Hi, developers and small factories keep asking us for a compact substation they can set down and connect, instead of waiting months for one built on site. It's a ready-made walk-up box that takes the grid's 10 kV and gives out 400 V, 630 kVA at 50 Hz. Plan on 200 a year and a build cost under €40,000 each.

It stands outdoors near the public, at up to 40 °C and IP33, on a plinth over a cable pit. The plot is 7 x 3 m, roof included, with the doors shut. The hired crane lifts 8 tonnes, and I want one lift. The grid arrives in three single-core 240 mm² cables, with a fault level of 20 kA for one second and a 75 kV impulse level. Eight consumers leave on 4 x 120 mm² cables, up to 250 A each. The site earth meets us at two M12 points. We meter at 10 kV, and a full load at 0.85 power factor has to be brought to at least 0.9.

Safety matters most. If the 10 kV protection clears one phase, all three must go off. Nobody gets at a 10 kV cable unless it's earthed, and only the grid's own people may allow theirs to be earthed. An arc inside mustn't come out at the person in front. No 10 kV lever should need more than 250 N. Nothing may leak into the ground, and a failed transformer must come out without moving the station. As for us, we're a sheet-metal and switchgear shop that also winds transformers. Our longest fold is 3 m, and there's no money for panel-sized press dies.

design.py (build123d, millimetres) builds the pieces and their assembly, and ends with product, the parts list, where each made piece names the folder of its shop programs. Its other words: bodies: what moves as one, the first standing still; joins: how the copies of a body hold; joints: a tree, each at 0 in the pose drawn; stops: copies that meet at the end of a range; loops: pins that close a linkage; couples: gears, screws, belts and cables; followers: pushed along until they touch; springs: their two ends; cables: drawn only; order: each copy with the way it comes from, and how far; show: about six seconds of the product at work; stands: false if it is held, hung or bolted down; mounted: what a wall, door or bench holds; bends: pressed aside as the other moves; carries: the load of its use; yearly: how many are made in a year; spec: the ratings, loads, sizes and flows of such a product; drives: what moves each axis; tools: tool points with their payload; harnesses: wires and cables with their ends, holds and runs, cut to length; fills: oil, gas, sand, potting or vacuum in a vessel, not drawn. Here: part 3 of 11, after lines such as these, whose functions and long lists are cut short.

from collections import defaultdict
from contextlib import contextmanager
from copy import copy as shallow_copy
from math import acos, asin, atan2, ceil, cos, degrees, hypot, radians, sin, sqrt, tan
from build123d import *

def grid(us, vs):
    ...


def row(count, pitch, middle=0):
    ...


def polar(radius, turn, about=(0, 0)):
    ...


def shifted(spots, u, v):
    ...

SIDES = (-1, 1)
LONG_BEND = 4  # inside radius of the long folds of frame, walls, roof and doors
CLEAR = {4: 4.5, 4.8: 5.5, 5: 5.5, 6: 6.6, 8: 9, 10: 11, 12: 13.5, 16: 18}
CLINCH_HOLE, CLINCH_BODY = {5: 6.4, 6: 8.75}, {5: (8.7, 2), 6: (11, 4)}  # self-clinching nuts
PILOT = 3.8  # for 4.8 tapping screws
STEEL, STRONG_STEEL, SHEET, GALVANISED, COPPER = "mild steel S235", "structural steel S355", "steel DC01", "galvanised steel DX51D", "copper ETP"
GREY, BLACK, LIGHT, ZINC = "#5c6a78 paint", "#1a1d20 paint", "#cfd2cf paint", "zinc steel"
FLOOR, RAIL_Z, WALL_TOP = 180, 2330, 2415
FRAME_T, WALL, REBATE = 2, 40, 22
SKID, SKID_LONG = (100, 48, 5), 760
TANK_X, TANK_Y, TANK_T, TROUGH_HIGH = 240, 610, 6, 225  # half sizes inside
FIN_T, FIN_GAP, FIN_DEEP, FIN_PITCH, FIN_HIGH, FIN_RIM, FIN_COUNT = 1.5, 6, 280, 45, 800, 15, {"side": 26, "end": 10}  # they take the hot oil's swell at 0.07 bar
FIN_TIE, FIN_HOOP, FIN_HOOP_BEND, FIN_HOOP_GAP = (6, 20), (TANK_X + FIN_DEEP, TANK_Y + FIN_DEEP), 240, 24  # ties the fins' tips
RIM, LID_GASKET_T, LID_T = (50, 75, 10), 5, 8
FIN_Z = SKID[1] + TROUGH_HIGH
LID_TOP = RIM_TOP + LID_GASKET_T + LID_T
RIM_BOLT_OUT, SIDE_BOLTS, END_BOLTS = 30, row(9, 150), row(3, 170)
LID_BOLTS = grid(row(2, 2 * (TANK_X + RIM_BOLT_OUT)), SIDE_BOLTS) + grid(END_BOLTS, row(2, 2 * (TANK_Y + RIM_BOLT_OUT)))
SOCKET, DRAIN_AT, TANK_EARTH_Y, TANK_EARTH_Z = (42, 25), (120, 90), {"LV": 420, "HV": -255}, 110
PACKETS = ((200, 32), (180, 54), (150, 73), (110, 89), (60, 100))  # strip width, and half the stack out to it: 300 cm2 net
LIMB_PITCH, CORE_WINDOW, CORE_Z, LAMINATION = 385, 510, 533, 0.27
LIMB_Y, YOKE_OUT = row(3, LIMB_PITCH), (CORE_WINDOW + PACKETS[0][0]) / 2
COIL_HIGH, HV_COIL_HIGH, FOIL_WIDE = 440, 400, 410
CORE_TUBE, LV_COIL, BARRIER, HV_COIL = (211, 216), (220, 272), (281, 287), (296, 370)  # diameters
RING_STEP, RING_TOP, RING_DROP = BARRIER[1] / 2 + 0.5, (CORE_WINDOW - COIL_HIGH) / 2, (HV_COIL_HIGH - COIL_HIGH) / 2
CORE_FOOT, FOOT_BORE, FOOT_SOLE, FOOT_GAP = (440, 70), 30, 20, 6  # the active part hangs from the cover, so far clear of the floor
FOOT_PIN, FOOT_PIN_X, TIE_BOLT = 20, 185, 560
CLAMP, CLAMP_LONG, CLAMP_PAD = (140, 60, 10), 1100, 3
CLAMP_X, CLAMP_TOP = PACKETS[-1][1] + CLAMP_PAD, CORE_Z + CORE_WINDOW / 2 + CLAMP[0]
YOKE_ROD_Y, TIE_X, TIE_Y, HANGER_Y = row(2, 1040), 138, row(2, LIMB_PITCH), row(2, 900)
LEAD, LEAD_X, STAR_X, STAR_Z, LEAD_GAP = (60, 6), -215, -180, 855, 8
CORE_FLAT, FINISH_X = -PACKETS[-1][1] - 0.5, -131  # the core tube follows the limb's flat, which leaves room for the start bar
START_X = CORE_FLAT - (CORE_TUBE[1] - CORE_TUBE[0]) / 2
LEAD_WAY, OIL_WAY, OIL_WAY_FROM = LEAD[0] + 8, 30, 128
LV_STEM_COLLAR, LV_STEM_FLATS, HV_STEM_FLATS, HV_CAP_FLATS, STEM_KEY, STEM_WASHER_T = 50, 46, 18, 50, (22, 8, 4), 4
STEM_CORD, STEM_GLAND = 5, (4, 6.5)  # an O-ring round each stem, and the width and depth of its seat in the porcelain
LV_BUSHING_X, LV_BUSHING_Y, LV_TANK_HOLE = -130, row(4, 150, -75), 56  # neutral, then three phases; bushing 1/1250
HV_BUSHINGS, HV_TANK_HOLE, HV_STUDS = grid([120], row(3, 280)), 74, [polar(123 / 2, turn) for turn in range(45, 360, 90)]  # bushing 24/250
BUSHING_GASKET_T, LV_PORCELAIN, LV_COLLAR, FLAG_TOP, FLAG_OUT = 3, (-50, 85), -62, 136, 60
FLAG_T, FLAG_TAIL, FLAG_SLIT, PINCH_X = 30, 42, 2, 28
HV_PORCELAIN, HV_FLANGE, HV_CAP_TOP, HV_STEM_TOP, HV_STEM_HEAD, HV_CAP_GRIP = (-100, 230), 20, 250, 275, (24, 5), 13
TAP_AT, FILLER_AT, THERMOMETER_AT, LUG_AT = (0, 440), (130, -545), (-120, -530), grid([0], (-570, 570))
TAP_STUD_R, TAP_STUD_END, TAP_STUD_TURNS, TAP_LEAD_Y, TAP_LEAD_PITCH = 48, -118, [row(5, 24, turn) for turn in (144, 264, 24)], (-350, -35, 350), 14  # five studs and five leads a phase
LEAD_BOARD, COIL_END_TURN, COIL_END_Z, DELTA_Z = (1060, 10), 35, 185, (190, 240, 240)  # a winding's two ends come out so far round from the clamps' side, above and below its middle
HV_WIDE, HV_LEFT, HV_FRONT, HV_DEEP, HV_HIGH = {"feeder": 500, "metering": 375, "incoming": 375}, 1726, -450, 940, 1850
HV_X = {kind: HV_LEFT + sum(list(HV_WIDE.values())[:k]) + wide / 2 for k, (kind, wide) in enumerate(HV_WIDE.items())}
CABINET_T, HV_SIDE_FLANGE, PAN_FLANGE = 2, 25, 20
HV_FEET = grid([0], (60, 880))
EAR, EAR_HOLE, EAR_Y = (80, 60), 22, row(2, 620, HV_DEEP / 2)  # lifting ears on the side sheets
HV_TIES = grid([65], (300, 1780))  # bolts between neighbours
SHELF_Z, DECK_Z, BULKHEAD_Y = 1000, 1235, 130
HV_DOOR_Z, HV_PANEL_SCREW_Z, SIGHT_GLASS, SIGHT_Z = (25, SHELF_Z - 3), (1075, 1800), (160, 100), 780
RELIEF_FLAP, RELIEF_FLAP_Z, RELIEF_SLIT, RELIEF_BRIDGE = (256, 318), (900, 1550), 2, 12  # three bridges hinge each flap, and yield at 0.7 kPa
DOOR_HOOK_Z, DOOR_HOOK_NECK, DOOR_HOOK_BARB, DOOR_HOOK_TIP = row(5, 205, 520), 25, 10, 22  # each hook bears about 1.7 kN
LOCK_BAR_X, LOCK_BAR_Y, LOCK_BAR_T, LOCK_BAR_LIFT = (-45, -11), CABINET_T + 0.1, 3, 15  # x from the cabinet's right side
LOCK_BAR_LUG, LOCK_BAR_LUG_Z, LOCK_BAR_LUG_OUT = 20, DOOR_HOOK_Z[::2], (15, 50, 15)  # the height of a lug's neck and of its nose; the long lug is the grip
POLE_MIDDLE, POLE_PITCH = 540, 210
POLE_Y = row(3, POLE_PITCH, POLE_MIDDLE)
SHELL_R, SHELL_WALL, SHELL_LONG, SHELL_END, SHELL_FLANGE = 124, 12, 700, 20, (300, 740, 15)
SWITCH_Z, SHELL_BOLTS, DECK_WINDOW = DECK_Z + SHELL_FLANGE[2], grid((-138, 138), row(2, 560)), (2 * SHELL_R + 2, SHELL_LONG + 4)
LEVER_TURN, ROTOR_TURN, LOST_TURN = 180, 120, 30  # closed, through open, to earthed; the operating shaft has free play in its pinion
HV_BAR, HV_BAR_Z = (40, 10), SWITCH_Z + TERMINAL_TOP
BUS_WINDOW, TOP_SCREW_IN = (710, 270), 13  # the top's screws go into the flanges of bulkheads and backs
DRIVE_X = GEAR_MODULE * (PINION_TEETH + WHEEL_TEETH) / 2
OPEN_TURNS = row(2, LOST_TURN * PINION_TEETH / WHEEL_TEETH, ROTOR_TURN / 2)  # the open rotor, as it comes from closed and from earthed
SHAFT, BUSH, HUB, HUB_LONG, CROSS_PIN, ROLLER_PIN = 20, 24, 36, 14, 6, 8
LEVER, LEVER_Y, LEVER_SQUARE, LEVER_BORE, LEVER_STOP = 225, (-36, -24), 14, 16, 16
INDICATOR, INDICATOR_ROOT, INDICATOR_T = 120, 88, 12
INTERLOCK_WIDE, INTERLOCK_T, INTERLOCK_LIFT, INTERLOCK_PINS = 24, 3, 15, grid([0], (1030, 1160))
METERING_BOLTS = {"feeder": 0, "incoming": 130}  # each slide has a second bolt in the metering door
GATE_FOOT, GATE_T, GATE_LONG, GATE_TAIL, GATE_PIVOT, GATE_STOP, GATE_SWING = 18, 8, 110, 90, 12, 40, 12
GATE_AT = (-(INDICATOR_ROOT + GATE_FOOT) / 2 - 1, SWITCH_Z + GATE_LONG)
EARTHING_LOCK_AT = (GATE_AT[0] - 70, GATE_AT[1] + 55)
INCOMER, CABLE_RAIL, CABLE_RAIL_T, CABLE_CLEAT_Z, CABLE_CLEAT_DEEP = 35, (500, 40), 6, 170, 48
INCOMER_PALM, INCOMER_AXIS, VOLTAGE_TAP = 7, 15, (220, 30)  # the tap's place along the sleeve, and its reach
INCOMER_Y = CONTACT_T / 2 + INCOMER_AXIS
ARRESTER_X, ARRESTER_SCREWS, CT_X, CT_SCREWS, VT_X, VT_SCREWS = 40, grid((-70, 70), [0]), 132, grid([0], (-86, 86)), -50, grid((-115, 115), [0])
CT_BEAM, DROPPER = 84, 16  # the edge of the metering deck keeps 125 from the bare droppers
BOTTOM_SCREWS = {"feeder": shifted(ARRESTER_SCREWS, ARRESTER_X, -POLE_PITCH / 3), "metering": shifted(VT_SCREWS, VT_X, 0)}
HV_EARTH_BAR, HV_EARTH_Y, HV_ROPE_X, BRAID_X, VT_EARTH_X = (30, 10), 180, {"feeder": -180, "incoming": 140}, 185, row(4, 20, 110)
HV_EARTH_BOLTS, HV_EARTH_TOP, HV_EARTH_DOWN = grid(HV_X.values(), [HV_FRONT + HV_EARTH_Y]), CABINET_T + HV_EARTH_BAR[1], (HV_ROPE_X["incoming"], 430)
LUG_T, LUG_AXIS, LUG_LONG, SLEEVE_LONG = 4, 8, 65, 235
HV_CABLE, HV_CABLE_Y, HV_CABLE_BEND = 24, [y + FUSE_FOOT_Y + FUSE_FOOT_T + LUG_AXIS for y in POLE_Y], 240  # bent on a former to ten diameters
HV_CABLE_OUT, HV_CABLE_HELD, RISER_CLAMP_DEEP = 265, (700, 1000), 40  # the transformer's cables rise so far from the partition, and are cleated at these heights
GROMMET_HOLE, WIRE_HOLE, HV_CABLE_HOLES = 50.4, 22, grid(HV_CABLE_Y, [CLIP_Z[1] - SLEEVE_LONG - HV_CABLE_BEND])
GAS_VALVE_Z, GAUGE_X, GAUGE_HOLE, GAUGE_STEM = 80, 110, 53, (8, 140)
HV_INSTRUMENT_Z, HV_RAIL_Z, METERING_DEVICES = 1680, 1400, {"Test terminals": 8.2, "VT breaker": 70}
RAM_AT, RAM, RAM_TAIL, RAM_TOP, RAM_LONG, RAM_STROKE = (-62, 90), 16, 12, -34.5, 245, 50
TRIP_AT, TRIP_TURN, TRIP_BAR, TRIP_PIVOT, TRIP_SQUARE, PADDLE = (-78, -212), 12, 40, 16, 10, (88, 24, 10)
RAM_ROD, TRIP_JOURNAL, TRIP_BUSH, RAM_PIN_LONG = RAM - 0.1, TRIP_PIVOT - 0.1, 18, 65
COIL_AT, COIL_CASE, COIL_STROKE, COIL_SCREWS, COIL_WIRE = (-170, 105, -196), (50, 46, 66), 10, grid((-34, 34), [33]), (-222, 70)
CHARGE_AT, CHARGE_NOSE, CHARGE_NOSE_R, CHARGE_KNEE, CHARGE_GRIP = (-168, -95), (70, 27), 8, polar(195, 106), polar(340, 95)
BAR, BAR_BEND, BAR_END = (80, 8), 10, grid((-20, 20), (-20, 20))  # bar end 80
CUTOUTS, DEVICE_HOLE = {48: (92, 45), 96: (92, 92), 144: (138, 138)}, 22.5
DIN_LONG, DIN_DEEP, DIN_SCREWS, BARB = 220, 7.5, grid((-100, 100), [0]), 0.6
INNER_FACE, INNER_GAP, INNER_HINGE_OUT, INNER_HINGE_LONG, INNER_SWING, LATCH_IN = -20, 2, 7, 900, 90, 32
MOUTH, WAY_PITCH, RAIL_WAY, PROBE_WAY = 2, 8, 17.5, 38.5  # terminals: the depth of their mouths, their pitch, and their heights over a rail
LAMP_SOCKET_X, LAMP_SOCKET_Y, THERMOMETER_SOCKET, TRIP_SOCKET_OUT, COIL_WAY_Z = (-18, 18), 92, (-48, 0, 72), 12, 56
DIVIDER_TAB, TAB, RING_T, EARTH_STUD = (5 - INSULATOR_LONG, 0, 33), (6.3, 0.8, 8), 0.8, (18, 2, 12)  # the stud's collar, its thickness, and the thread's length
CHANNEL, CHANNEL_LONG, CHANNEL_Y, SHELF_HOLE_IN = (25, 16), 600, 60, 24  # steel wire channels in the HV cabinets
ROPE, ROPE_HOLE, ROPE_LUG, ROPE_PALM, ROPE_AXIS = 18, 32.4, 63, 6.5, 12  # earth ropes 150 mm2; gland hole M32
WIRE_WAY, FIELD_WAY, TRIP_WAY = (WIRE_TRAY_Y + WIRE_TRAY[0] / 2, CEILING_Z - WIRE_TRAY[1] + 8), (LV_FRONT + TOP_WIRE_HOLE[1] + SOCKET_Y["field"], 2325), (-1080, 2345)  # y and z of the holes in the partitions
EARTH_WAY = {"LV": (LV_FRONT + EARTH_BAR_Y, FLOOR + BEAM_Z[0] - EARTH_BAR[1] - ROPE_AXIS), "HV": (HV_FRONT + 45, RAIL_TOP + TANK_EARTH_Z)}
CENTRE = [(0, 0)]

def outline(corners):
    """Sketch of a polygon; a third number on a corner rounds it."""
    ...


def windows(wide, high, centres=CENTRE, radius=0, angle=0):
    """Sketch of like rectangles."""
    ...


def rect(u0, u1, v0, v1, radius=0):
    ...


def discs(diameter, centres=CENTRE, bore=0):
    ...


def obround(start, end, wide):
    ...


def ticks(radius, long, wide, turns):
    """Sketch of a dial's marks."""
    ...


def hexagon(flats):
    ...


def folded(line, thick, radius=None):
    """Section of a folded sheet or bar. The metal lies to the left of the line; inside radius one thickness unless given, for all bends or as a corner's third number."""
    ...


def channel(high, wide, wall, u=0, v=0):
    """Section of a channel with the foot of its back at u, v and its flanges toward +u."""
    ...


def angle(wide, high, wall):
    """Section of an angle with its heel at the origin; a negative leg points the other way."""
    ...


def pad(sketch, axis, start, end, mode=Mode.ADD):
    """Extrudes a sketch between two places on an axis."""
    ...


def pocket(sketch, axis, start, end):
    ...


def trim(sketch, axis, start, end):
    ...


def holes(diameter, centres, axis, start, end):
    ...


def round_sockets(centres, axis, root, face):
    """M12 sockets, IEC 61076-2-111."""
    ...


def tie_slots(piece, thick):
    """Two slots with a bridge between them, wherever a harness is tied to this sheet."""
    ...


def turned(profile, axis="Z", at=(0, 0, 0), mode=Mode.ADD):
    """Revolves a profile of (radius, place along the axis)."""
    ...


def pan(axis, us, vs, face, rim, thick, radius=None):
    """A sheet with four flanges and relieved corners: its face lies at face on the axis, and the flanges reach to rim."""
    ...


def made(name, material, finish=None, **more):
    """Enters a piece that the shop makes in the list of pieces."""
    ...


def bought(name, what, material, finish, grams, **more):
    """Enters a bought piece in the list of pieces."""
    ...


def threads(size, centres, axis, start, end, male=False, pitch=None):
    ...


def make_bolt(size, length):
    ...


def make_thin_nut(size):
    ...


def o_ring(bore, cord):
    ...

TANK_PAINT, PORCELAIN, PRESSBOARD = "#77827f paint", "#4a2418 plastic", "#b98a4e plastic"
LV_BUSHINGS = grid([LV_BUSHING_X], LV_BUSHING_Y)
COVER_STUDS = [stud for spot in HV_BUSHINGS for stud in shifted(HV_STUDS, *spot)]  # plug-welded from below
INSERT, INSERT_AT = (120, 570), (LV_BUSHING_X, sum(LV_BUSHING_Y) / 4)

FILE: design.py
@made("Tank trough", STEEL, TANK_PAINT)
def make_tank_trough():
    half = TANK_X + TANK_T
    with BuildPart() as part:
        pad(folded([(-half, FIN_Z), (-half, SKID[1]), (half, SKID[1]), (half, FIN_Z)], TANK_T), "Y", -TANK_Y, TANK_Y)
    return part.part


def tank_end():
    half = TANK_X + TANK_T
    pad(outline([(-half, FIN_Z), (-half, SKID[1], 2 * TANK_T), (half, SKID[1], 2 * TANK_T), (half, FIN_Z)]), "Y", -TANK_T, 0)


@made("Tank end", STEEL, TANK_PAINT)
def make_tank_end():
    with BuildPart() as part:
        tank_end()
    return part.part


@made("Tank drain end", STEEL, TANK_PAINT)
def make_tank_drain_end():
    with BuildPart() as part:
        tank_end()
        holes(24, [DRAIN_AT], "Y", -TANK_T, 0)
    return part.part


def fin_wall(long, count):
    fins = grid(row(count, FIN_PITCH), [FIN_HIGH / 2])
    with BuildPart() as part:
        pad(rect(-long / 2, long / 2, 0, FIN_HIGH), "Y", 0, FIN_T)
        pad(windows(FIN_GAP + 2 * FIN_T, FIN_HIGH - 2 * FIN_RIM, fins), "Y", FIN_T, FIN_DEEP)
        pocket(windows(FIN_GAP, FIN_HIGH - 2 * (FIN_RIM + FIN_T), fins), "Y", 0, FIN_DEEP - FIN_T)
    return part.part


@made("Side fin wall", STEEL, TANK_PAINT)
def make_side_fin_wall():
    return fin_wall(2 * TANK_Y, FIN_COUNT["side"])


@made("End fin wall", STEEL, TANK_PAINT)
def make_end_fin_wall():
    return fin_wall(2 * (TANK_X + FIN_T), FIN_COUNT["end"])


@made("Fin tie", STEEL, TANK_PAINT)
def make_fin_tie():
    (x, y), z, (high, thick) = FIN_HOOP, FIN_HIGH - FIN_RIM, FIN_TIE
    with BuildPart() as part:
        pad(folded([(FIN_HOOP_GAP / 2, -y), (x, -y), (x, y), (-x, y), (-x, -y), (-FIN_HOOP_GAP / 2, -y)], thick, FIN_HOOP_BEND), "Z", z, z + high)
    return part.part


def tank_rim(half, bolts):
    out, high, wall = RIM
    with BuildPart() as part:
        pad(angle(out, -high, wall), "X", -half - out, half + out)
        trim(outline([(-half, 0), (half, 0), (half + out, out), (-half - out, out)]), "Z", -high, 0)
        holes(10, grid(bolts, [RIM_BOLT_OUT]), "Z", -wall, 0)
    return part.part


@made("Side rim", STEEL, TANK_PAINT, threads=threads(10, grid(SIDE_BOLTS, [RIM_BOLT_OUT]), "Z", 0, -RIM[2]))
def make_side_rim():
    return tank_rim(TANK_Y, SIDE_BOLTS)


@made("End rim", STEEL, TANK_PAINT, threads=threads(10, grid(END_BOLTS, [RIM_BOLT_OUT]), "Z", 0, -RIM[2]))
def make_end_rim():
    return tank_rim(TANK_X, END_BOLTS)


@made("Tank gasket", "rubber NBR", "black rubber")
def make_tank_gasket():
    with BuildPart() as part:
        pad(windows(2 * (TANK_X + RIM[0]), 2 * (TANK_Y + RIM[0]), radius=5), "Z", 0, LID_GASKET_T + 1)  # drawn free: the cover presses 1 into it
        pocket(windows(2 * TANK_X, 2 * TANK_Y, radius=5), "Z", 0, LID_T)
        holes(CLEAR[10], LID_BOLTS, "Z", 0, LID_T)
    return part.part


@made("Tank cover", STEEL, TANK_PAINT)
def make_tank_cover():
    with BuildPart() as part:
        pad(windows(2 * (TANK_X + RIM[0] + 5), 2 * (TANK_Y + RIM[0] + 5), radius=10), "Z", -LID_T, 0)
        pocket(windows(*INSERT, [INSERT_AT], 20), "Z", -LID_T, 0)
        for diameter, centres in ((CLEAR[10], LID_BOLTS), (HV_TANK_HOLE, HV_BUSHINGS), (10, COVER_STUDS), (30.5, [TAP_AT]), (44, [FILLER_AT]), (24, [THERMOMETER_AT])):
            holes(diameter, centres, "Z", -LID_T, 0)
    return part.part


@made("Cover insert", "stainless steel 304", TANK_PAINT)
def make_cover_insert():
    """Not magnetic, so that no steel closes round a single phase; seam-welded into the cover with 309L wire."""
    with BuildPart() as part:
        pad(windows(*INSERT, [INSERT_AT], 20), "Z", -LID_T, 0)
        holes(LV_TANK_HOLE, LV_BUSHINGS, "Z", -LID_T, 0)  # tank hole 1/1250
    return part.part


@made("Lifting lug", STEEL, TANK_PAINT)
def make_lifting_lug():
    with BuildPart() as part:
        pad(outline([(-45, 0), (45, 0), (45, 95, 40), (-45, 95, 40)]), "Y", -6, 6)
        holes(40, [(0, 50)], "Y", -6, 6)
    return part.part


@made("Tank socket", STEEL, TANK_PAINT, threads=threads(27, CENTRE, "Z", SOCKET[1], 0))
def make_tank_socket():
    with BuildPart() as part:
        pad(discs(SOCKET[0], bore=27), "Z", 0, SOCKET[1])
    return part.part


FILLER, FILLER_BORE, FILLER_HIGH = 60, 46, 180  # the bore is the core of M48 x 2


@made("Filler pipe", STEEL, TANK_PAINT, threads=threads(48, CENTRE, "Z", FILLER_HIGH, FILLER_HIGH - 25))
def make_filler_pipe():
    with BuildPart() as part:
        pad(discs(FILLER, bore=FILLER_BORE), "Z", 0, FILLER_HIGH)
        holes(48, CENTRE, "Z", FILLER_HIGH - 25, FILLER_HIGH)
    return part.part


@bought("Relief valve", "oil level gauge with pressure relief valve 0.35 bar, M48 x 2", "aluminium A380", "#c8562a paint", 900, threads=threads(48, CENTRE, "Z", 0, -20, male=True))
def make_relief_valve():
    with BuildPart() as part:
        turned([(0, -20), (24, -20), (24, 0), (36, 0), (36, 85), (20, 85), (20, 100), (32, 100), (32, 135, 8), (0, 135)])
        pocket(windows(26, 50, [(0, 45)], 8), "Y", -40, -31)
    return part.part


@bought("Oil thermometer", "dial thermometer 0 to 120 C with alarm contact 230 V, M12 power inlet and pocket M27 x 2", "stainless steel 304", "chrome", 420, threads=threads(27, CENTRE, "Z", 0, -18, male=True))
def make_oil_thermometer():
    dial = THERMOMETER_SOCKET[1:]
    with BuildPart() as part:
        turned([(0, -140), (6, -140), (6, -18), (13.5, -18), (13.5, 0), (20, 0), (20, 14), (7, 14), (7, 40), (0, 40)])
        pad(discs(80, [dial]), "Y", -16, 16)
        holes(70, [dial], "Y", -16, -13)
        pocket(Pos(*dial) * ticks(29, 7, 1, row(13, 22.5, 90)), "Y", -13, -12.7)
        pad(outline(shifted([(-2, -6), (2, -6), (0, 24)], *dial)), "Y", -14, -13)  # pointer
        round_sockets([dial], "X", -37, THERMOMETER_SOCKET[0])
    return part.part


@bought("Drain valve", "capped oil drain valve DN15, M27 x 2", "brass CW617N", "brass", 480, threads=threads(27, CENTRE, "Z", 0, -18, male=True))
def make_drain_valve():
    with BuildPart() as part:
        turned([(0, -18), (13.5, -18), (13.5, 0), (17, 0), (17, 45), (22, 45), (22, 75, 4), (0, 75)])
        pad(hexagon(41), "Z", 0, 14)
    return part.part


def stack_packets(strip):
    """Packets of strips lie square to x, the widest in the middle; strip gives the corners for half a width."""
    for (wide, half), (_, inner) in zip(PACKETS, ((0, 0), *PACKETS)):
        for side in SIDES:
            pad(outline(strip(wide / 2)), "X", side * inner, side * half)


CORE_STEEL, CORE_COAT = "grain-oriented electrical steel", "#59606b plastic"


@made("Outer limb", CORE_STEEL, CORE_COAT)
def make_outer_limb():
    with BuildPart() as part:
        stack_packets(lambda half: [(half, YOKE_OUT + half), (-half, YOKE_OUT - half), (-half, half - YOKE_OUT), (half, -YOKE_OUT - half)])
    return part.part


@made("Middle limb", CORE_STEEL, CORE_COAT)
def make_middle_limb():
    with BuildPart() as part:
        stack_packets(lambda half: [(0, YOKE_OUT), (-half, YOKE_OUT - half), (-half, half - YOKE_OUT), (0, -YOKE_OUT), (half, half - YOKE_OUT), (half, YOKE_OUT - half)])
    return part.part


@made("Core yoke", CORE_STEEL, CORE_COAT)
def make_core_yoke():
    with BuildPart() as part:
        stack_packets(lambda half: [(-LIMB_PITCH - half, half), (half - LIMB_PITCH, -half), (-half, -half), (0, 0), (half, -half), (LIMB_PITCH - half, -half), (LIMB_PITCH + half, half)])
    return part.part


HANGER_HOLES, CORE_EARTH = grid([TIE_X - CLAMP_X], HANGER_Y), [(TIE_X - CLAMP_X, 0)]


@made("Yoke clamp", STEEL, "#a8402e paint", threads=threads(10, HANGER_HOLES, "Z", CLAMP[0], CLAMP[0] - CLAMP[2]) + threads(5, CORE_EARTH, "Z", CLAMP[0], CLAMP[0] - CLAMP[2]))
def make_yoke_clamp():
    with BuildPart() as part:
        pad(channel(*CLAMP), "Y", *row(2, CLAMP_LONG))
        holes(CLEAR[16], grid(YOKE_ROD_Y, [CLAMP[0] / 2]), "X", 0, CLAMP[2])
        holes(CLEAR[12], grid([TIE_X - CLAMP_X], TIE_Y), "Z", 0, CLAMP[2])
        holes(28, grid([TIE_X - CLAMP_X], TIE_Y), "Z", CLAMP[0] - CLAMP[2], CLAMP[0])  # the tie bolt's head and its socket pass here
        holes(10, HANGER_HOLES, "Z", CLAMP[0] - CLAMP[2], CLAMP[0])
        holes(5, CORE_EARTH, "Z", CLAMP[0] - CLAMP[2], CLAMP[0])  # for the core's earth strap; its seat is masked against the paint
    return part.part


@made("Clamp pad", "pressboard", PRESSBOARD)
def make_clamp_pad():
    with BuildPart() as part:
        pad(rect(*row(2, 2 * LIMB_PITCH + PACKETS[0][0]), 0, CLAMP[0]), "X", -CLAMP_PAD, 0)
    return part.part


@made("Lead board", "pressboard", PRESSBOARD)
def make_lead_board():
    """Keeps the 10 kV leads, which are taped to it, off the clamps and the yoke."""
    with BuildPart() as part:
        pad(windows(CLAMP[0], LEAD_BOARD[0], radius=10), "Z", 0, LEAD_BOARD[1])
    return part.part


FOOT_HIGH = 2 * CORE_Z - CLAMP_TOP - SKID[1] - TANK_T - FOOT_GAP


@made("Core foot", "densified wood", "beech")
def make_core_foot():
    bolts = grid(row(2, 2 * TIE_X), [0])
    with BuildPart() as part:
        pad(windows(*CORE_FOOT), "Z", -FOOT_HIGH, 0)
        pocket(windows(2 * CLAMP_X, CORE_FOOT[1]), "Z", CLAMP[0] - PACKETS[0][0], 0)
        holes(CLEAR[10], bolts, "Z", -FOOT_HIGH, 0)
        holes(FOOT_BORE, bolts, "Z", -FOOT_HIGH, -FOOT_SOLE)
        holes(FOOT_PIN + 4, grid(row(2, 2 * FOOT_PIN_X), [0]), "Z", -FOOT_HIGH, 0)  # slides over a pin on the tank's floor
    return part.part


@bought("Tie bolt", f"hexagon bolt DIN 601 M12 x {TIE_BOLT}", "bolt steel 23MnB4", "blackened steel", 510, threads=threads(12, CENTRE, "Z", 49 - TIE_BOLT, -TIE_BOLT, male=True))
def make_tie_bolt():
    return make_bolt(12, TIE_BOLT)


def coil_tube(diameters, high=COIL_HIGH):
    with BuildPart() as part:
        pad(discs(diameters[1], bore=diameters[0]), "Z", -high / 2, high / 2)
    return part.part


def flatted(diameter, flat):
    """Sketch of a disc with a flat on its -u side."""
    return discs(diameter) & rect(flat, diameter, -diameter, diameter)


@made("Core tube", "insulation winding", PRESSBOARD)
def make_core_tube():
    with BuildPart() as part:
        pad(flatted(CORE_TUBE[1], START_X) - flatted(CORE_TUBE[0], CORE_FLAT), "Z", *row(2, COIL_HIGH))
    return part.part


@made("LV winding", "copper winding", "copper")
def make_lv_winding():
    """The first turn lies flat on the start bar, and the last under the finish bar."""
    first_turn, ends = START_X - LEAD[1], row(2, COIL_HIGH)
    with BuildPart() as part:
        pad(flatted(LV_COIL[1], FINISH_X) - flatted(LV_COIL[0], first_turn), "Z", *ends)
        pocket(rect(first_turn, 0, *row(2, LEAD[0])), "Z", *ends)
    return part.part


@made("Barrier tube", "insulation winding", PRESSBOARD)
def make_barrier_tube():
    return coil_tube(BARRIER)


@made("HV winding", "copper winding", "copper")
def make_hv_winding():
    return coil_tube(HV_COIL, HV_COIL_HIGH)


@made("Coil end ring", "laminated pressboard", PRESSBOARD)
def make_coil_end_ring():
    bore, rim = CORE_TUBE[0] / 2, HV_COIL[1] / 2
    with BuildPart() as part:
        turned([(bore, 0), (RING_STEP, 0), (RING_STEP, RING_DROP), (rim, RING_DROP), (rim, RING_TOP), (bore, RING_TOP)])
        pocket(rect(-rim - 1, 0, *row(2, LEAD_WAY)), "Z", RING_DROP, RING_TOP)
        for turn in row(9, 36):  # oil ways, open to the rim, over the ducts on both sides of the barrier
            pocket(obround(polar(OIL_WAY_FROM + OIL_WAY / 2, turn), polar(rim, turn), OIL_WAY), "Z", RING_DROP, RING_TOP)
    return part.part


HANGER_T, HANGER_WIDE = 10, 100


@made("Core hanger", STEEL, TANK_PAINT)
def make_core_hanger():
    with BuildPart() as part:
        pad(folded([(-45, LID_TOP - LID_T - CLAMP_TOP), (-45, 0), (22, 0)], HANGER_T, 10), "Y", *row(2, HANGER_WIDE))
        holes(CLEAR[10], CENTRE, "Z", 0, HANGER_T)
    return part.part


COIL_TOP, LEAD_TOP, FOIL_FOOT = CORE_Z + COIL_HIGH / 2, LID_TOP + LV_COLLAR, CORE_Z - FOIL_WIDE / 2
START_Z, FINISH_Z = (COIL_TOP + RING_TOP - k * (LEAD_GAP + LEAD[1]) for k in (1, 2))  # the leads' undersides, where they pass out between coil and clamp


def phase_lead(phase):
    """The finish bar: brazed across the outer turn, it rises clear of the coil, and goes round the clamp and aslant to its bushing."""
    low, high, half, outside = LIMB_Y[phase], LV_BUSHING_Y[phase + 1], LEAD[0] / 2, FINISH_X - LEAD[1]
    middle = [(low, FOIL_FOOT), (low, FINISH_Z + 40), (high, LEAD_TOP - 40), (high, LEAD_TOP)]
    with BuildPart() as part:
        pad(folded([(LV_BUSHING_X + half, LEAD_TOP), (LEAD_X, LEAD_TOP), (LEAD_X, FINISH_Z), (outside, FINISH_Z), (outside, FOIL_FOOT)], LEAD[1], 8), "Y", -TANK_Y, TANK_Y)
        trim(outline(shifted(middle, half, 0) + shifted(middle[::-1], -half, 0)), "X", LEAD_X, 0)
        holes(31, [(LV_BUSHING_X, high)], "Z", LEAD_TOP - LEAD[1], LEAD_TOP)
    return part.part


@made("Phase lead A", COPPER, "copper")
def make_phase_lead_a():
    return phase_lead(0)


@made("Phase lead B", COPPER, "copper")
def make_phase_lead_b():
    return phase_lead(1)


@made("Phase lead C", COPPER, "copper")
def make_phase_lead_c():
    return phase_lead(2)

@made("Star lead", COPPER, "copper")
def make_star_lead():
    """The start bar: brazed across the inner turn, it passes out above the finish bar."""
    outside = START_X - LEAD[1]
    with BuildPart() as part:
        pad(folded([(STAR_X, STAR_Z + LEAD[0] / 2), (STAR_X, START_Z), (outside, START_Z), (outside, FOIL_FOOT)], LEAD[1], 8), "Y", *row(2, LEAD[0]))
    return part.part


@made("Star bar", COPPER, "copper")
def make_star_bar():
    with BuildPart() as part:
        pad(windows(2 * LIMB_PITCH + LEAD[0], LEAD[0]), "X", -LEAD[1], 0)
    return part.part


@made("Neutral lead", COPPER, "copper")
def make_neutral_lead():
    with BuildPart() as part:
        pad(folded([(LV_BUSHING_X + LEAD[0] / 2, LEAD_TOP), (STAR_X, LEAD_TOP), (STAR_X, STAR_Z - LEAD[0] / 2)], LEAD[1], 8), "Y", *row(2, LEAD[0]))
        holes(31, [(LV_BUSHING_X, 0)], "Z", LEAD_TOP - LEAD[1], LEAD_TOP)
    return part.part


LV_NECK, HV_NECK = 27, 35  # radii of the porcelains in the cover


def bushing_gasket(outside, bore):
    with BuildPart() as part:
        pad(discs(outside, bore=bore), "Z", 0, BUSHING_GASKET_T + 1)  # drawn free: the porcelain or fitting presses 1 into it
    return part.part


@made("LV bushing gasket", "rubber NBR", "black rubber")
def make_lv_bushing_gasket():
    return bushing_gasket(90, 2 * LV_NECK)


@made("HV bushing gasket", "rubber NBR", "black rubber")
def make_hv_bushing_gasket():
    return bushing_gasket(106, HV_TANK_HOLE)


@made("Socket gasket", "rubber NBR", "black rubber")
def make_socket_gasket():
    return bushing_gasket(40, 27)


@made("Filler gasket", "rubber NBR", "black rubber")
def make_filler_gasket():
    return bushing_gasket(FILLER + 2, 48)


@made("Tap changer gasket", "rubber NBR", "black rubber")
def make_tap_changer_gasket():
    return bushing_gasket(56, 30)


def stem_gland(stem, bore, top):
    """Corners of the O-ring's seat between a stem and its porcelain, from its rounded mouth to the bore; radii."""
    wide, deep = STEM_GLAND
    return [(stem + wide, top, 2), (stem + wide, top - deep), (bore, top - deep)]


def stem_key(flats, foot):
    """Two cheeks, formed under a porcelain before it is fired, between which the stem's flats can't turn."""
    long, wide, high = STEM_KEY
    pad(windows(long, wide, grid([0], row(2, flats + 1 + wide)), 3), "Z", foot - high, foot)


@made("LV porcelain", "porcelain", PORCELAIN)
def make_lv_porcelain():
    top, seat = LV_PORCELAIN[1], BUSHING_GASKET_T
    with BuildPart() as part:
        turned([(15.5, -30), (LV_NECK, -30), (LV_NECK, seat), (48, seat), (48, 22, 5), (36, 30, 5), (36, 45, 4), (52, 48, 3), (52, 57, 4), (34, 70, 6), (34, top, 3), *stem_gland(15, 15.5, top)])
    return part.part


@made("LV inner porcelain", "porcelain", PORCELAIN)
def make_lv_inner_porcelain():
    with BuildPart() as part:
        turned([(15.5, LV_PORCELAIN[0]), (40, LV_PORCELAIN[0], 6), (40, -LID_T), (28, -LID_T), (28, -33), (15.5, -33)])
        stem_key(LV_STEM_FLATS, LV_PORCELAIN[0])
    return part.part


@made("LV stem", COPPER, "copper", threads=threads(30, CENTRE, "Z", FLAG_TOP - 5, LV_PORCELAIN[1] - 2, male=True) + threads(30, CENTRE, "Z", LV_COLLAR - 25, LV_COLLAR - 4, male=True))
def make_lv_stem():
    with BuildPart() as part:
        pad(discs(30), "Z", LV_COLLAR - 25, FLAG_TOP - 5)
        chamfer(part.edges().filter_by(GeomType.CIRCLE), 1.5)
        pad(discs(LV_STEM_COLLAR) & windows(2 * LV_STEM_COLLAR, LV_STEM_FLATS), "Z", LV_COLLAR, LV_PORCELAIN[0])
    return part.part


@bought("Stem nut", "brass thin nut M30 x 2, ISO 8675", "brass CW617N", "brass", 140, threads=threads(30, CENTRE, "Z", 0, 15))
def make_stem_nut():
    return make_thin_nut(30)  # not steel, which would heat round 910 A


@made("Stem washer", "G10 laminate", "#b7b06a plastic")
def make_stem_washer():
    """Spreads the nut's load over the porcelain, and shuts the O-ring's seat."""
    with BuildPart() as part:
        pad(discs(64, bore=30.5), "Z", 0, STEM_WASHER_T)
    return part.part


FLAG_FOOT, PINCH = FLAG_TOP - FLAG_T, [(PINCH_X, FLAG_TOP - FLAG_T / 2)]


@made("LV flag", "brass CW617N", "brass",
      threads=threads(30, CENTRE, "Z", FLAG_FOOT, FLAG_TOP) + threads(12, shifted(BAR_END, -FLAG_OUT, 0), "Z", FLAG_TOP, FLAG_FOOT) + threads(10, PINCH, "Y", BAR[0] / 2, FLAG_SLIT / 2))
def make_lv_flag():
    """Short enough to turn past its neighbours; once it faces its link, the pinch bolt clamps it on the stem."""
    with BuildPart() as part:
        pad(rect(-FLAG_OUT - BAR[0] / 2, FLAG_TAIL, *row(2, BAR[0])), "Z", FLAG_FOOT, FLAG_TOP)
        holes(30, CENTRE, "Z", FLAG_FOOT, FLAG_TOP)
        holes(12, shifted(BAR_END, -FLAG_OUT, 0), "Z", FLAG_FOOT, FLAG_TOP)
        holes(CLEAR[10], PINCH, "Y", -BAR[0] / 2, 0)
        holes(10, PINCH, "Y", 0, BAR[0] / 2)
        pocket(rect(0, FLAG_TAIL, *row(2, FLAG_SLIT)), "Z", FLAG_FOOT, FLAG_TOP)
    return part.part


@made("HV porcelain", "porcelain", PORCELAIN)
def make_hv_porcelain():
    (foot, top), seat = HV_PORCELAIN, BUSHING_GASKET_T
    sheds = [corner for z in row(3, 48, 138) for corner in ((HV_NECK, z, 5), (68, z - 6, 3), (68, z + 3, 4), (HV_NECK, z + 22, 8))]
    with BuildPart() as part:
        turned([(7, foot), (28, foot), (HV_NECK, -40), (HV_NECK, seat), (54, seat), (54, HV_FLANGE, 2), (HV_NECK, HV_FLANGE, 2), *sheds, (30, top, 3), *stem_gland(6, 7, top)])
        stem_key(HV_STEM_FLATS, foot)
    return part.part


@made("HV stem", "brass CW617N", "brass", threads=threads(12, CENTRE, "Z", HV_STEM_TOP, HV_PORCELAIN[1] - 2, male=True))
def make_hv_stem():
    foot, (head, high) = HV_PORCELAIN[0], HV_STEM_HEAD
    with BuildPart() as part:
        pad(discs(12), "Z", foot, HV_STEM_TOP)
        pad(discs(head) & windows(2 * head, HV_STEM_FLATS), "Z", foot - high, foot)
    return part.part


@made("HV cap", "brass C360", "brass", threads=threads(12, CENTRE, "Z", HV_CAP_TOP, HV_PORCELAIN[1]))
def make_hv_cap():
    seat = HV_PORCELAIN[1]
    with BuildPart() as part:
        turned([(6, seat), (29, seat), (29, HV_CAP_TOP, 10), (6, HV_CAP_TOP)])
        pocket(windows(60, 10, grid([0], row(2, HV_CAP_FLATS + 10))), "Z", HV_CAP_TOP - HV_CAP_GRIP, HV_CAP_TOP)  # for a spanner
    return part.part


@bought("LV stem seal", "ORING 30x5", "rubber NBR", "black rubber", 3)
def make_lv_stem_seal():
    return o_ring(30, STEM_CORD)


@bought("HV stem seal", "ORING 11x5", "rubber NBR", "black rubber", 1)
def make_hv_stem_seal():
    return o_ring(11, STEM_CORD)


@made("Bushing clamp", "stainless steel 304")
def make_bushing_clamp():
    with BuildPart() as part:
        pad(discs(150, bore=78), "Z", 0, 6)
        pocket(rect(-75, 75, -75, 1), "Z", 0, 6)
        holes(CLEAR[10], HV_STUDS[:2], "Z", 0, 6)
    return part.part


TAP_CHANGER = "off-circuit tap switch 10 kV 63 A, five detented positions"


@bought("Tap changer", TAP_CHANGER, "bakelite", "#6b3a1e plastic", 1900, threads=threads(30, CENTRE, "Z", 22, 0, male=True))
def make_tap_changer():
    seat = -LID_T - BUSHING_GASKET_T
    with BuildPart() as part:
        turned([(0, -105), (60, -105), (60, -85), (26, -85), (26, -18), (36, -18), (36, seat), (15, seat), (15, 22), (6.05, 22), (6.05, -10), (0, -10)])
        pad(discs(8, [polar(TAP_STUD_R, turn) for turns in TAP_STUD_TURNS for turn in turns]), "Z", TAP_STUD_END, -105)
    return part.part


@bought("Tap knob", TAP_CHANGER, "bakelite", "#b3261e plastic", 120)
def make_tap_knob():
    with BuildPart() as part:
        turned([(0, -9.9), (6, -9.9), (6, 22.1), (28, 22.1), (28, 36, 3), (0, 36)])
        pad(outline([(-9, 26, 5), (0, -45, 2), (9, 26, 5)]), "Z", 35, 54)
    return part.part


def termination(cable, barrel, palm, axis):
    """A lug with its sleeve, crimped and shrunk onto the cable's end: the diameters of cable and barrel, the palm's width and thickness, and the axis' height over the palm's sole."""
    outer, sleeve, bore = barrel / 2, cable / 2 + 3, cable / 2
    sheds = [corner for x in row(3, 28, 172) for corner in ((sleeve, x - 8), (sleeve + 12, x), (sleeve + 12, x + 2), (sleeve, x + 2))]
    pad(obround((0, 0), (14, 0), palm[0]), "Z", 0, palm[1])
    turned([(0, 22), (outer, 22), (outer, 50), (sleeve, LUG_LONG - 3), *sheds, (sleeve, SLEEVE_LONG), (bore, SLEEVE_LONG), (bore, SLEEVE_LONG - MOUTH), (0, SLEEVE_LONG - MOUTH)], "X", (0, 0, axis))
    pad(rect(0, 33, -outer, outer), "Z", 0, palm[1])
    holes(13, CENTRE, "Z", 0, palm[1])  # lug M12


@bought("Cable lug", "tinned copper compression lug 50 mm2 M12 with cold-shrink indoor termination 12 kV and screen lead", "copper", "#9aa0a4 plastic", 260)
def make_cable_lug():
    with BuildPart() as part:
        termination(HV_CABLE, 15, (24, LUG_T), LUG_AXIS)
    return part.part


@bought("Incoming lug", "tinned copper compression lug 240 mm2 M12 with cold-shrink indoor termination 12 kV, screen lead and capacitive voltage tap", "copper", "#9aa0a4 plastic", 620)
def make_incoming_lug():
    with BuildPart() as part:
        pad(discs(16, [(VOLTAGE_TAP[0], INCOMER_AXIS)]), "Y", INCOMER / 2 + 0.5, VOLTAGE_TAP[1])
        pad(windows(*TAB[:2], [(VOLTAGE_TAP[0], INCOMER_AXIS)]), "Y", VOLTAGE_TAP[1], VOLTAGE_TAP[1] + TAB[2])  # tab 6.3
        termination(INCOMER, 29, (38, INCOMER_PALM), INCOMER_AXIS)
    return part.part


@bought("Rope lug", "tinned copper compression lug 150 mm2 M12", "copper", ZINC, 95)
def make_rope_lug():
    with BuildPart() as part:
        pad(obround((0, 0), (16, 0), 30), "Z", 0, ROPE_PALM)
        turned([(0, 17), (7, 17), (11.5, 26), (11.5, ROPE_LUG), (0, ROPE_LUG)], "X", (0, 0, ROPE_AXIS))
        holes(13, CENTRE, "Z", 0, ROPE_PALM)  # lug M12
    return part.part


# ======================================================================== HV cabinets

EPOXY = "#8e2a1c plastic"
RISER_CLEAT_BOLTS, RISER_CLAMP_BOLTS = grid(row(2, 1.5 * POLE_PITCH), [0]), grid(row(2, POLE_PITCH), [0])


def hv_partition_openings():
    holes(GROMMET_HOLE, [*shifted(HV_CABLE_HOLES, HV_FRONT, FLOOR), WIRE_WAY], "X", -FRAME_T, 0)
    holes(ROPE_HOLE, [EARTH_WAY["HV"]], "X", -FRAME_T, 0)
    holes(WIRE_HOLE, [TRIP_WAY], "X", -FRAME_T, 0)
    holes(CLEAR[8], [bolt for z in HV_CABLE_HELD for bolt in shifted(RISER_CLEAT_BOLTS, HV_FRONT + HV_CABLE_Y[1], z)], "X", -FRAME_T, 0)
    tie_slots("HV partition", FRAME_T)


def hv_side(hand, opening="busbars"):
    """Upper and lower units share one side sheet"""
    inside = hand * CABINET_T
    with BuildPart() as part:
        pad(folded([(hand * HV_SIDE_FLANGE, HV_DEEP), (0, HV_DEEP), (0, 0), (hand * HV_SIDE_FLANGE, 0)][::hand], CABINET_T), "Z", 0, HV_HIGH)
        pad(windows(EAR[0], 2 * EAR[1], grid(EAR_Y, [HV_HIGH]), 20), "X", 0, inside)
        holes(EAR_HOLE, grid(EAR_Y, [HV_HIGH + EAR[1] / 2]), "X", 0, inside)
        holes(PILOT, grid([hand * 15], HV_PANEL_SCREW_Z), "Y", 0, CABINET_T)
        for z in LOCK_BAR_LUG_Z if hand < 0 else []:  # the locking bar hangs in these slots
            pocket(rect(LOCK_BAR_X[1] - 2 * LOCK_BAR_T + 0.3, LOCK_BAR_X[1] + 0.3, z, z + 2 * LOCK_BAR_LUG + 1), "Y", 0, CABINET_T)
        if opening == "cables":
            holes(ROPE_HOLE, shifted([EARTH_WAY["HV"]], -HV_FRONT, -FLOOR), "X", 0, inside)
            pocket(obround(*HV_CABLE_HOLES[::2], 70), "X", 0, inside)  # clear of the cables, which the partition's grommets hold
        if opening == "busbars":
            pocket(windows(*BUS_WINDOW, [(POLE_MIDDLE, HV_BAR_Z)], 20), "X", 0, inside)
            holes(CLEAR[8], HV_TIES, "X", 0, inside)
            pocket(rect(*row(2, HV_EARTH_BAR[0] + 2, HV_EARTH_Y), 0, CABINET_T + HV_EARTH_BAR[1] + 1), "X", 0, inside)
    return part.part


@made("HV left side", GALVANISED, ZINC)
def make_hv_left_side():
    return hv_side(1)


@made("HV right side", GALVANISED, ZINC)
def make_hv_right_side():
    return hv_side(-1)


@made("HV cable side", GALVANISED, ZINC)
def make_hv_cable_side():
    return hv_side(1, "cables")


@made("HV end side", GALVANISED, ZINC)
def make_hv_end_side():
    return hv_side(-1, None)


def between_sides(kind):
    return row(2, HV_WIDE[kind] - 2 * CABINET_T)


def wire_side(kind):
    """The side of a cabinet that carries its wire channels."""
    return 1 if kind == "metering" else -1


def off_wall(kind, gap):
    return wire_side(kind) * (between_sides(kind)[1] - gap)


def hv_bottom(kind, diameter, centres):
    with BuildPart() as part:
        pan("Z", between_sides(kind), (CABINET_T, HV_DEEP - CABINET_T), 0, PAN_FLANGE, CABINET_T)
        holes(CLEAR[10], [*HV_FEET, (0, HV_EARTH_Y)], "Z", 0, CABINET_T)
        pocket(windows(6 * CABINET_T, HV_EARTH_BAR[0] + 2, grid(between_sides(kind), [HV_EARTH_Y])), "Z", 0, PAN_FLANGE)  # the earth bar passes here
        if kind == "incoming":
            holes(ROPE_HOLE, [HV_EARTH_DOWN], "Z", 0, CABINET_T)
        holes(diameter, [spot for y in POLE_Y for spot in shifted(centres, 0, y)], "Z", 0, CABINET_T)
    return part.part


@made("Feeder bottom", GALVANISED, ZINC)
def make_feeder_bottom():
    return hv_bottom("feeder", PILOT, BOTTOM_SCREWS["feeder"])


@made("Metering bottom", GALVANISED, ZINC)
def make_metering_bottom():
    return hv_bottom("metering", PILOT, BOTTOM_SCREWS["metering"])


@made("Incoming bottom", "stainless steel 304")
def make_incoming_bottom():
    return hv_bottom("incoming", GROMMET_HOLE, [(0, INCOMER_Y)])  # not magnetic, since each phase has its own hole


def hv_deck(kind):
    left, right = between_sides(kind)
    with BuildPart() as part:
        pan("Z", (CT_BEAM if kind == "metering" else left, right), (BULKHEAD_Y, HV_DEEP - CABINET_T - PAN_FLANGE), 0, -PAN_FLANGE, CABINET_T)
        if kind == "metering":
            holes(PILOT, [spot for y in POLE_Y for spot in shifted(CT_SCREWS, CT_X, y)], "Z", -CABINET_T, 0)
            tie_slots("Metering deck", CABINET_T)
        else:
            pocket(windows(*DECK_WINDOW, [(0, POLE_MIDDLE)], 2), "Z", -CABINET_T, 0)
            holes(CLEAR[8], shifted(SHELL_BOLTS, 0, POLE_MIDDLE), "Z", -CABINET_T, 0)
    return part.part


@made("Feeder deck", GALVANISED, ZINC)
def make_feeder_deck():
    return hv_deck("feeder")


@made("Metering deck", GALVANISED, ZINC)
def make_metering_deck():
    return hv_deck("metering")


@made("Incoming deck", GALVANISED, ZINC)
def make_incoming_deck():
    return hv_deck("incoming")


SEAT_T = 10


@made("Switch seat", STEEL, ZINC, threads=threads(8, SHELL_BOLTS, "Z", 0, -SEAT_T))
def make_switch_seat():
    """Frames the deck's window from below, and takes the switch's bolts."""
    with BuildPart() as part:
        pad(windows(*SHELL_FLANGE[:2], radius=5), "Z", -SEAT_T, 0)
        pocket(windows(*DECK_WINDOW, radius=2), "Z", -SEAT_T, 0)
        holes(8, SHELL_BOLTS, "Z", -SEAT_T, 0)
    return part.part


def hv_back(kind):
    wide, high = RELIEF_FLAP
    with BuildPart() as part:
        pan("Y", between_sides(kind), (PAN_FLANGE, HV_HIGH), 0, -PAN_FLANGE, CABINET_T, LONG_BEND)
        holes(PILOT, [(0, -TOP_SCREW_IN)], "Z", HV_HIGH - CABINET_T, HV_HIGH)
        for z in RELIEF_FLAP_Z:  # relief flaps, slit all round but for the bridges at their feet, which an arc's pressure bends open
            slit = windows(wide + 2 * RELIEF_SLIT, high + 2 * RELIEF_SLIT, [(0, z)]) - windows(wide, high, [(0, z)])
            pocket(slit - windows(RELIEF_BRIDGE, 4 * RELIEF_SLIT, grid(row(3, (wide - RELIEF_BRIDGE) / 2), [z - high / 2])), "Y", -CABINET_T, 0)
    return part.part


@made("Wide HV back", GALVANISED, ZINC)
def make_wide_hv_back():
    return hv_back("feeder")


@made("Narrow HV back", GALVANISED, ZINC)
def make_narrow_hv_back():
    return hv_back("incoming")


def hv_bulkhead(kind):
    with BuildPart() as part:
        pan("Y", between_sides(kind), (SHELF_Z, HV_HIGH), 0, -PAN_FLANGE, CABINET_T)
        holes(PILOT, [(0, -TOP_SCREW_IN)], "Z", HV_HIGH - CABINET_T, HV_HIGH)
        holes(SHAFT + 2, [(0, SWITCH_Z)], "Y", -CABINET_T, 0)  # for the switch's shaft, or the metering wires
        holes(GAUGE_STEM[0] + 2, [(GAUGE_X, HV_INSTRUMENT_Z)], "Y", -CABINET_T, 0)
        if kind == "feeder":
            for diameter, centres in ((TRIP_BUSH, [TRIP_AT]), (SHAFT + 0.2, [CHARGE_AT]), (PILOT, shifted(COIL_SCREWS, *COIL_AT[::2]))):
                holes(diameter, shifted(centres, 0, SWITCH_Z), "Y", -CABINET_T, 0)
        else:
            holes(PILOT, shifted(DIN_SCREWS, 0, HV_RAIL_Z), "Y", -CABINET_T, 0)
            tie_slots("Narrow HV bulkhead", CABINET_T)
    return part.part


@made("Wide HV bulkhead", GALVANISED, ZINC)
def make_wide_hv_bulkhead():
    return hv_bulkhead("feeder")


@made("Narrow HV bulkhead", GALVANISED, ZINC)
def make_narrow_hv_bulkhead():
    return hv_bulkhead("incoming")


def hv_shelf(kind):
    with BuildPart() as part:
        pan("Z", between_sides(kind), (CABINET_T, BULKHEAD_Y - PAN_FLANGE), 0, PAN_FLANGE, CABINET_T)
        holes(WIRE_HOLE, [(off_wall(user, SHELF_HOLE_IN), CHANNEL_Y) for user, wide in HV_WIDE.items() if wide == HV_WIDE[kind]], "Z", 0, CABINET_T)
        if kind == "feeder":
            pocket(rect(-20, 65, 58, 74, 4), "Z", 0, CABINET_T)  # for the earthing link
            holes(RAM, [RAM_AT], "Z", 0, CABINET_T)
    return part.part


@made("Wide HV shelf", GALVANISED, ZINC)
def make_wide_hv_shelf():
    return hv_shelf("feeder")


@made("Narrow HV shelf", GALVANISED, ZINC)
def make_narrow_hv_shelf():
    return hv_shelf("incoming")


HV_JOINT_X = [HV_LEFT, *[HV_X[kind] + wide / 2 for kind, wide in HV_WIDE.items()]]
HV_TOP_SCREWS = grid((HV_X["feeder"], HV_X["incoming"]), (BULKHEAD_Y - TOP_SCREW_IN, HV_DEEP - CABINET_T - TOP_SCREW_IN))


@made("HV top", GALVANISED, ZINC)
def make_hv_top():
    """One cover over the busbars of the row; the lifting ears locate it."""
    with BuildPart() as part:
        pad(rect(HV_JOINT_X[0], HV_JOINT_X[-1], 0, HV_DEEP, 4), "Z", 0, CABINET_T)
        pocket(windows(2 * CABINET_T + 3, EAR[0] + 2, grid(HV_JOINT_X, EAR_Y)), "Z", 0, CABINET_T)
        holes(CLEAR[6], HV_TOP_SCREWS, "Z", 0, CABINET_T)
        holes(WIRE_HOLE, shifted([COIL_WIRE], HV_X["feeder"], 0), "Z", 0, CABINET_T)
    return part.part


def hv_panel_screws(kind):
    return grid(row(2, HV_WIDE[kind] - 30), HV_PANEL_SCREW_Z)


def hv_panel_nuts(kind):
    return grid(METERING_BOLTS.values(), [INTERLOCK_PINS[0][1]]) if kind == "metering" else INTERLOCK_PINS


def hv_panel(kind):
    with BuildPart() as part:
        pad(rect(*between_sides(kind), SHELF_Z, HV_HIGH - 2, 3), "Y", -CABINET_T, 0)
        holes(CLEAR[4.8], hv_panel_screws(kind), "Y", -CABINET_T, 0)
        pocket(windows(*CUTOUTS[144 if kind == "metering" else 48], [(0, HV_INSTRUMENT_Z)]), "Y", -CABINET_T, 0)
        if kind != "metering":
            holes(SHAFT + 2, grid((0, DRIVE_X), [SWITCH_Z]), "Y", -CABINET_T, 0)
            holes(GAUGE_HOLE, [(GAUGE_X, HV_INSTRUMENT_Z)], "Y", -CABINET_T, 0)
            pocket(Pos(0, SWITCH_Z) * ticks(INDICATOR / 2 + 9, 12, 3, [90 - turn for turn in (0, *OPEN_TURNS, ROTOR_TURN)]), "Y", -CABINET_T, 0)  # closed, open between two, earthed
            holes(CLINCH_HOLE[6], [GATE_AT], "Y", -CABINET_T, 0)
            holes(ROLLER_PIN + 0.1, shifted([GATE_AT], -GATE_STOP, 0), "Y", -CABINET_T, 0)
            holes(LEVER_STOP + 0.5, shifted([GUIDE_SCREW], 0, SWITCH_Z), "Y", -CABINET_T, 0)
        if kind == "feeder":
            holes(SHAFT + 0.2, shifted([CHARGE_AT], 0, SWITCH_Z), "Y", -CABINET_T, 0)
        if kind == "incoming":
            holes(DEVICE_HOLE, [EARTHING_LOCK_AT], "Y", -CABINET_T, 0)
        holes(CLINCH_HOLE[5], hv_panel_nuts(kind), "Y", -CABINET_T, 0)
    return part.part


@made("Feeder panel", SHEET, LIGHT)
def make_feeder_panel():
    return hv_panel("feeder")


@made("Metering panel", SHEET, LIGHT)
def make_metering_panel():
    return hv_panel("metering")


@made("Incoming panel", SHEET, LIGHT)
def make_incoming_panel():
    return hv_panel("incoming")


def hv_door_wide(kind):
    return HV_WIDE[kind] - 2 * (HV_SIDE_FLANGE + INNER_GAP)


def hv_cable_door(kind, bolts=(0,)):
    """Five hooks on its free edge lift the locking bar by their ramps, and catch behind it: they hold to over 30 kPa."""
    edges, throat = row(2, hv_door_wide(kind)), LOCK_BAR_Y + LOCK_BAR_T + 0.4
    hook = [(0, -1), (throat, -1, 1), (throat, DOOR_HOOK_BARB), (throat + 3, DOOR_HOOK_BARB), (DOOR_HOOK_TIP, -2, 3), (DOOR_HOOK_TIP, -1 - DOOR_HOOK_NECK, 3), (0, -1 - DOOR_HOOK_NECK)]
    with BuildPart() as part:
        pan("Y", edges, HV_DOOR_Z, INNER_FACE, CABINET_T, CABINET_T)
        for z in DOOR_HOOK_Z:
            pad(Pos(0, z) * outline(hook), "X", edges[1] - CABINET_T, edges[1])
        pocket(windows(*SIGHT_GLASS, [(0, SIGHT_Z)], 10), "Y", INNER_FACE, 0)
        pocket(windows(INTERLOCK_WIDE + 2, INTERLOCK_T + 1, grid(bolts, [-CABINET_T - INTERLOCK_T / 2])), "Z", HV_DOOR_Z[1] - CABINET_T, HV_DOOR_Z[1])
    return part.part


@made("Wide HV cable door", SHEET, LIGHT)
def make_wide_hv_cable_door():
    return hv_cable_door("feeder")


@made("Narrow HV cable door", SHEET, LIGHT)
def make_narrow_hv_cable_door():
    return hv_cable_door("metering", METERING_BOLTS.values())


@made("Locking bar", STEEL, ZINC)
def make_locking_bar():
    """It hangs by three lugs behind the jamb, closes the door's gap, and drops into the door's hooks by its weight."""
    (edge, lug), flange = LOCK_BAR_X, -HV_SIDE_FLANGE - INNER_GAP - CABINET_T / 2
    fold, nose = lug - 2 * LOCK_BAR_T, LOCK_BAR_Y - LOCK_BAR_T
    with BuildPart() as part:
        pad(rect(edge, fold, HV_DOOR_Z[0], SHELF_Z - LOCK_BAR_LIFT, 3), "Y", LOCK_BAR_Y, LOCK_BAR_Y + LOCK_BAR_T)
        for z, out in zip(LOCK_BAR_LUG_Z, LOCK_BAR_LUG_OUT):
            foot, top = row(2, 2 * LOCK_BAR_LUG, z)
            pad(folded([(edge, LOCK_BAR_Y), (lug - LOCK_BAR_T, LOCK_BAR_Y), (lug - LOCK_BAR_T, nose - 1)], LOCK_BAR_T), "Z", z, top)
            pad(outline([(nose, top), (-out, top, 5), (-out, foot, 5), (nose, foot, 1)]), "X", lug - LOCK_BAR_T, lug)
        for z in DOOR_HOOK_Z:
            pocket(rect(*row(2, CABINET_T + 5, flange), z - DOOR_HOOK_NECK - LOCK_BAR_LIFT - 4, z, 1.5), "Y", LOCK_BAR_Y, LOCK_BAR_Y + LOCK_BAR_T)
    return part.part


CLEAT_FACE = INCOMER / 2 - 0.3  # the cleat squeezes the cables' sheaths
CABLE_CLEAT_BOLTS = grid(row(2, POLE_PITCH), [CABLE_CLEAT_Z])


@made("Cable rail", "stainless steel 304", threads=threads(6, CABLE_CLEAT_BOLTS, "X", CLEAT_FACE, CLEAT_FACE + CABLE_RAIL_T))
def make_cable_rail():
    faces = (CLEAT_FACE, CLEAT_FACE + CABLE_RAIL_T)
    with BuildPart() as part:
        pad(windows(*CABLE_RAIL, [(0, CABLE_CLEAT_Z)], 5), "X", *faces)
        for y, z in CABLE_CLEAT_BOLTS:
            pad(folded([(CLEAT_FACE, z), (CLEAT_FACE, 0), (CLEAT_FACE + 60, 0)], CABLE_RAIL_T, 2 * CABLE_RAIL_T), "Y", *row(2, 60, y))
        holes(6, CABLE_CLEAT_BOLTS, "X", *faces)
    return part.part
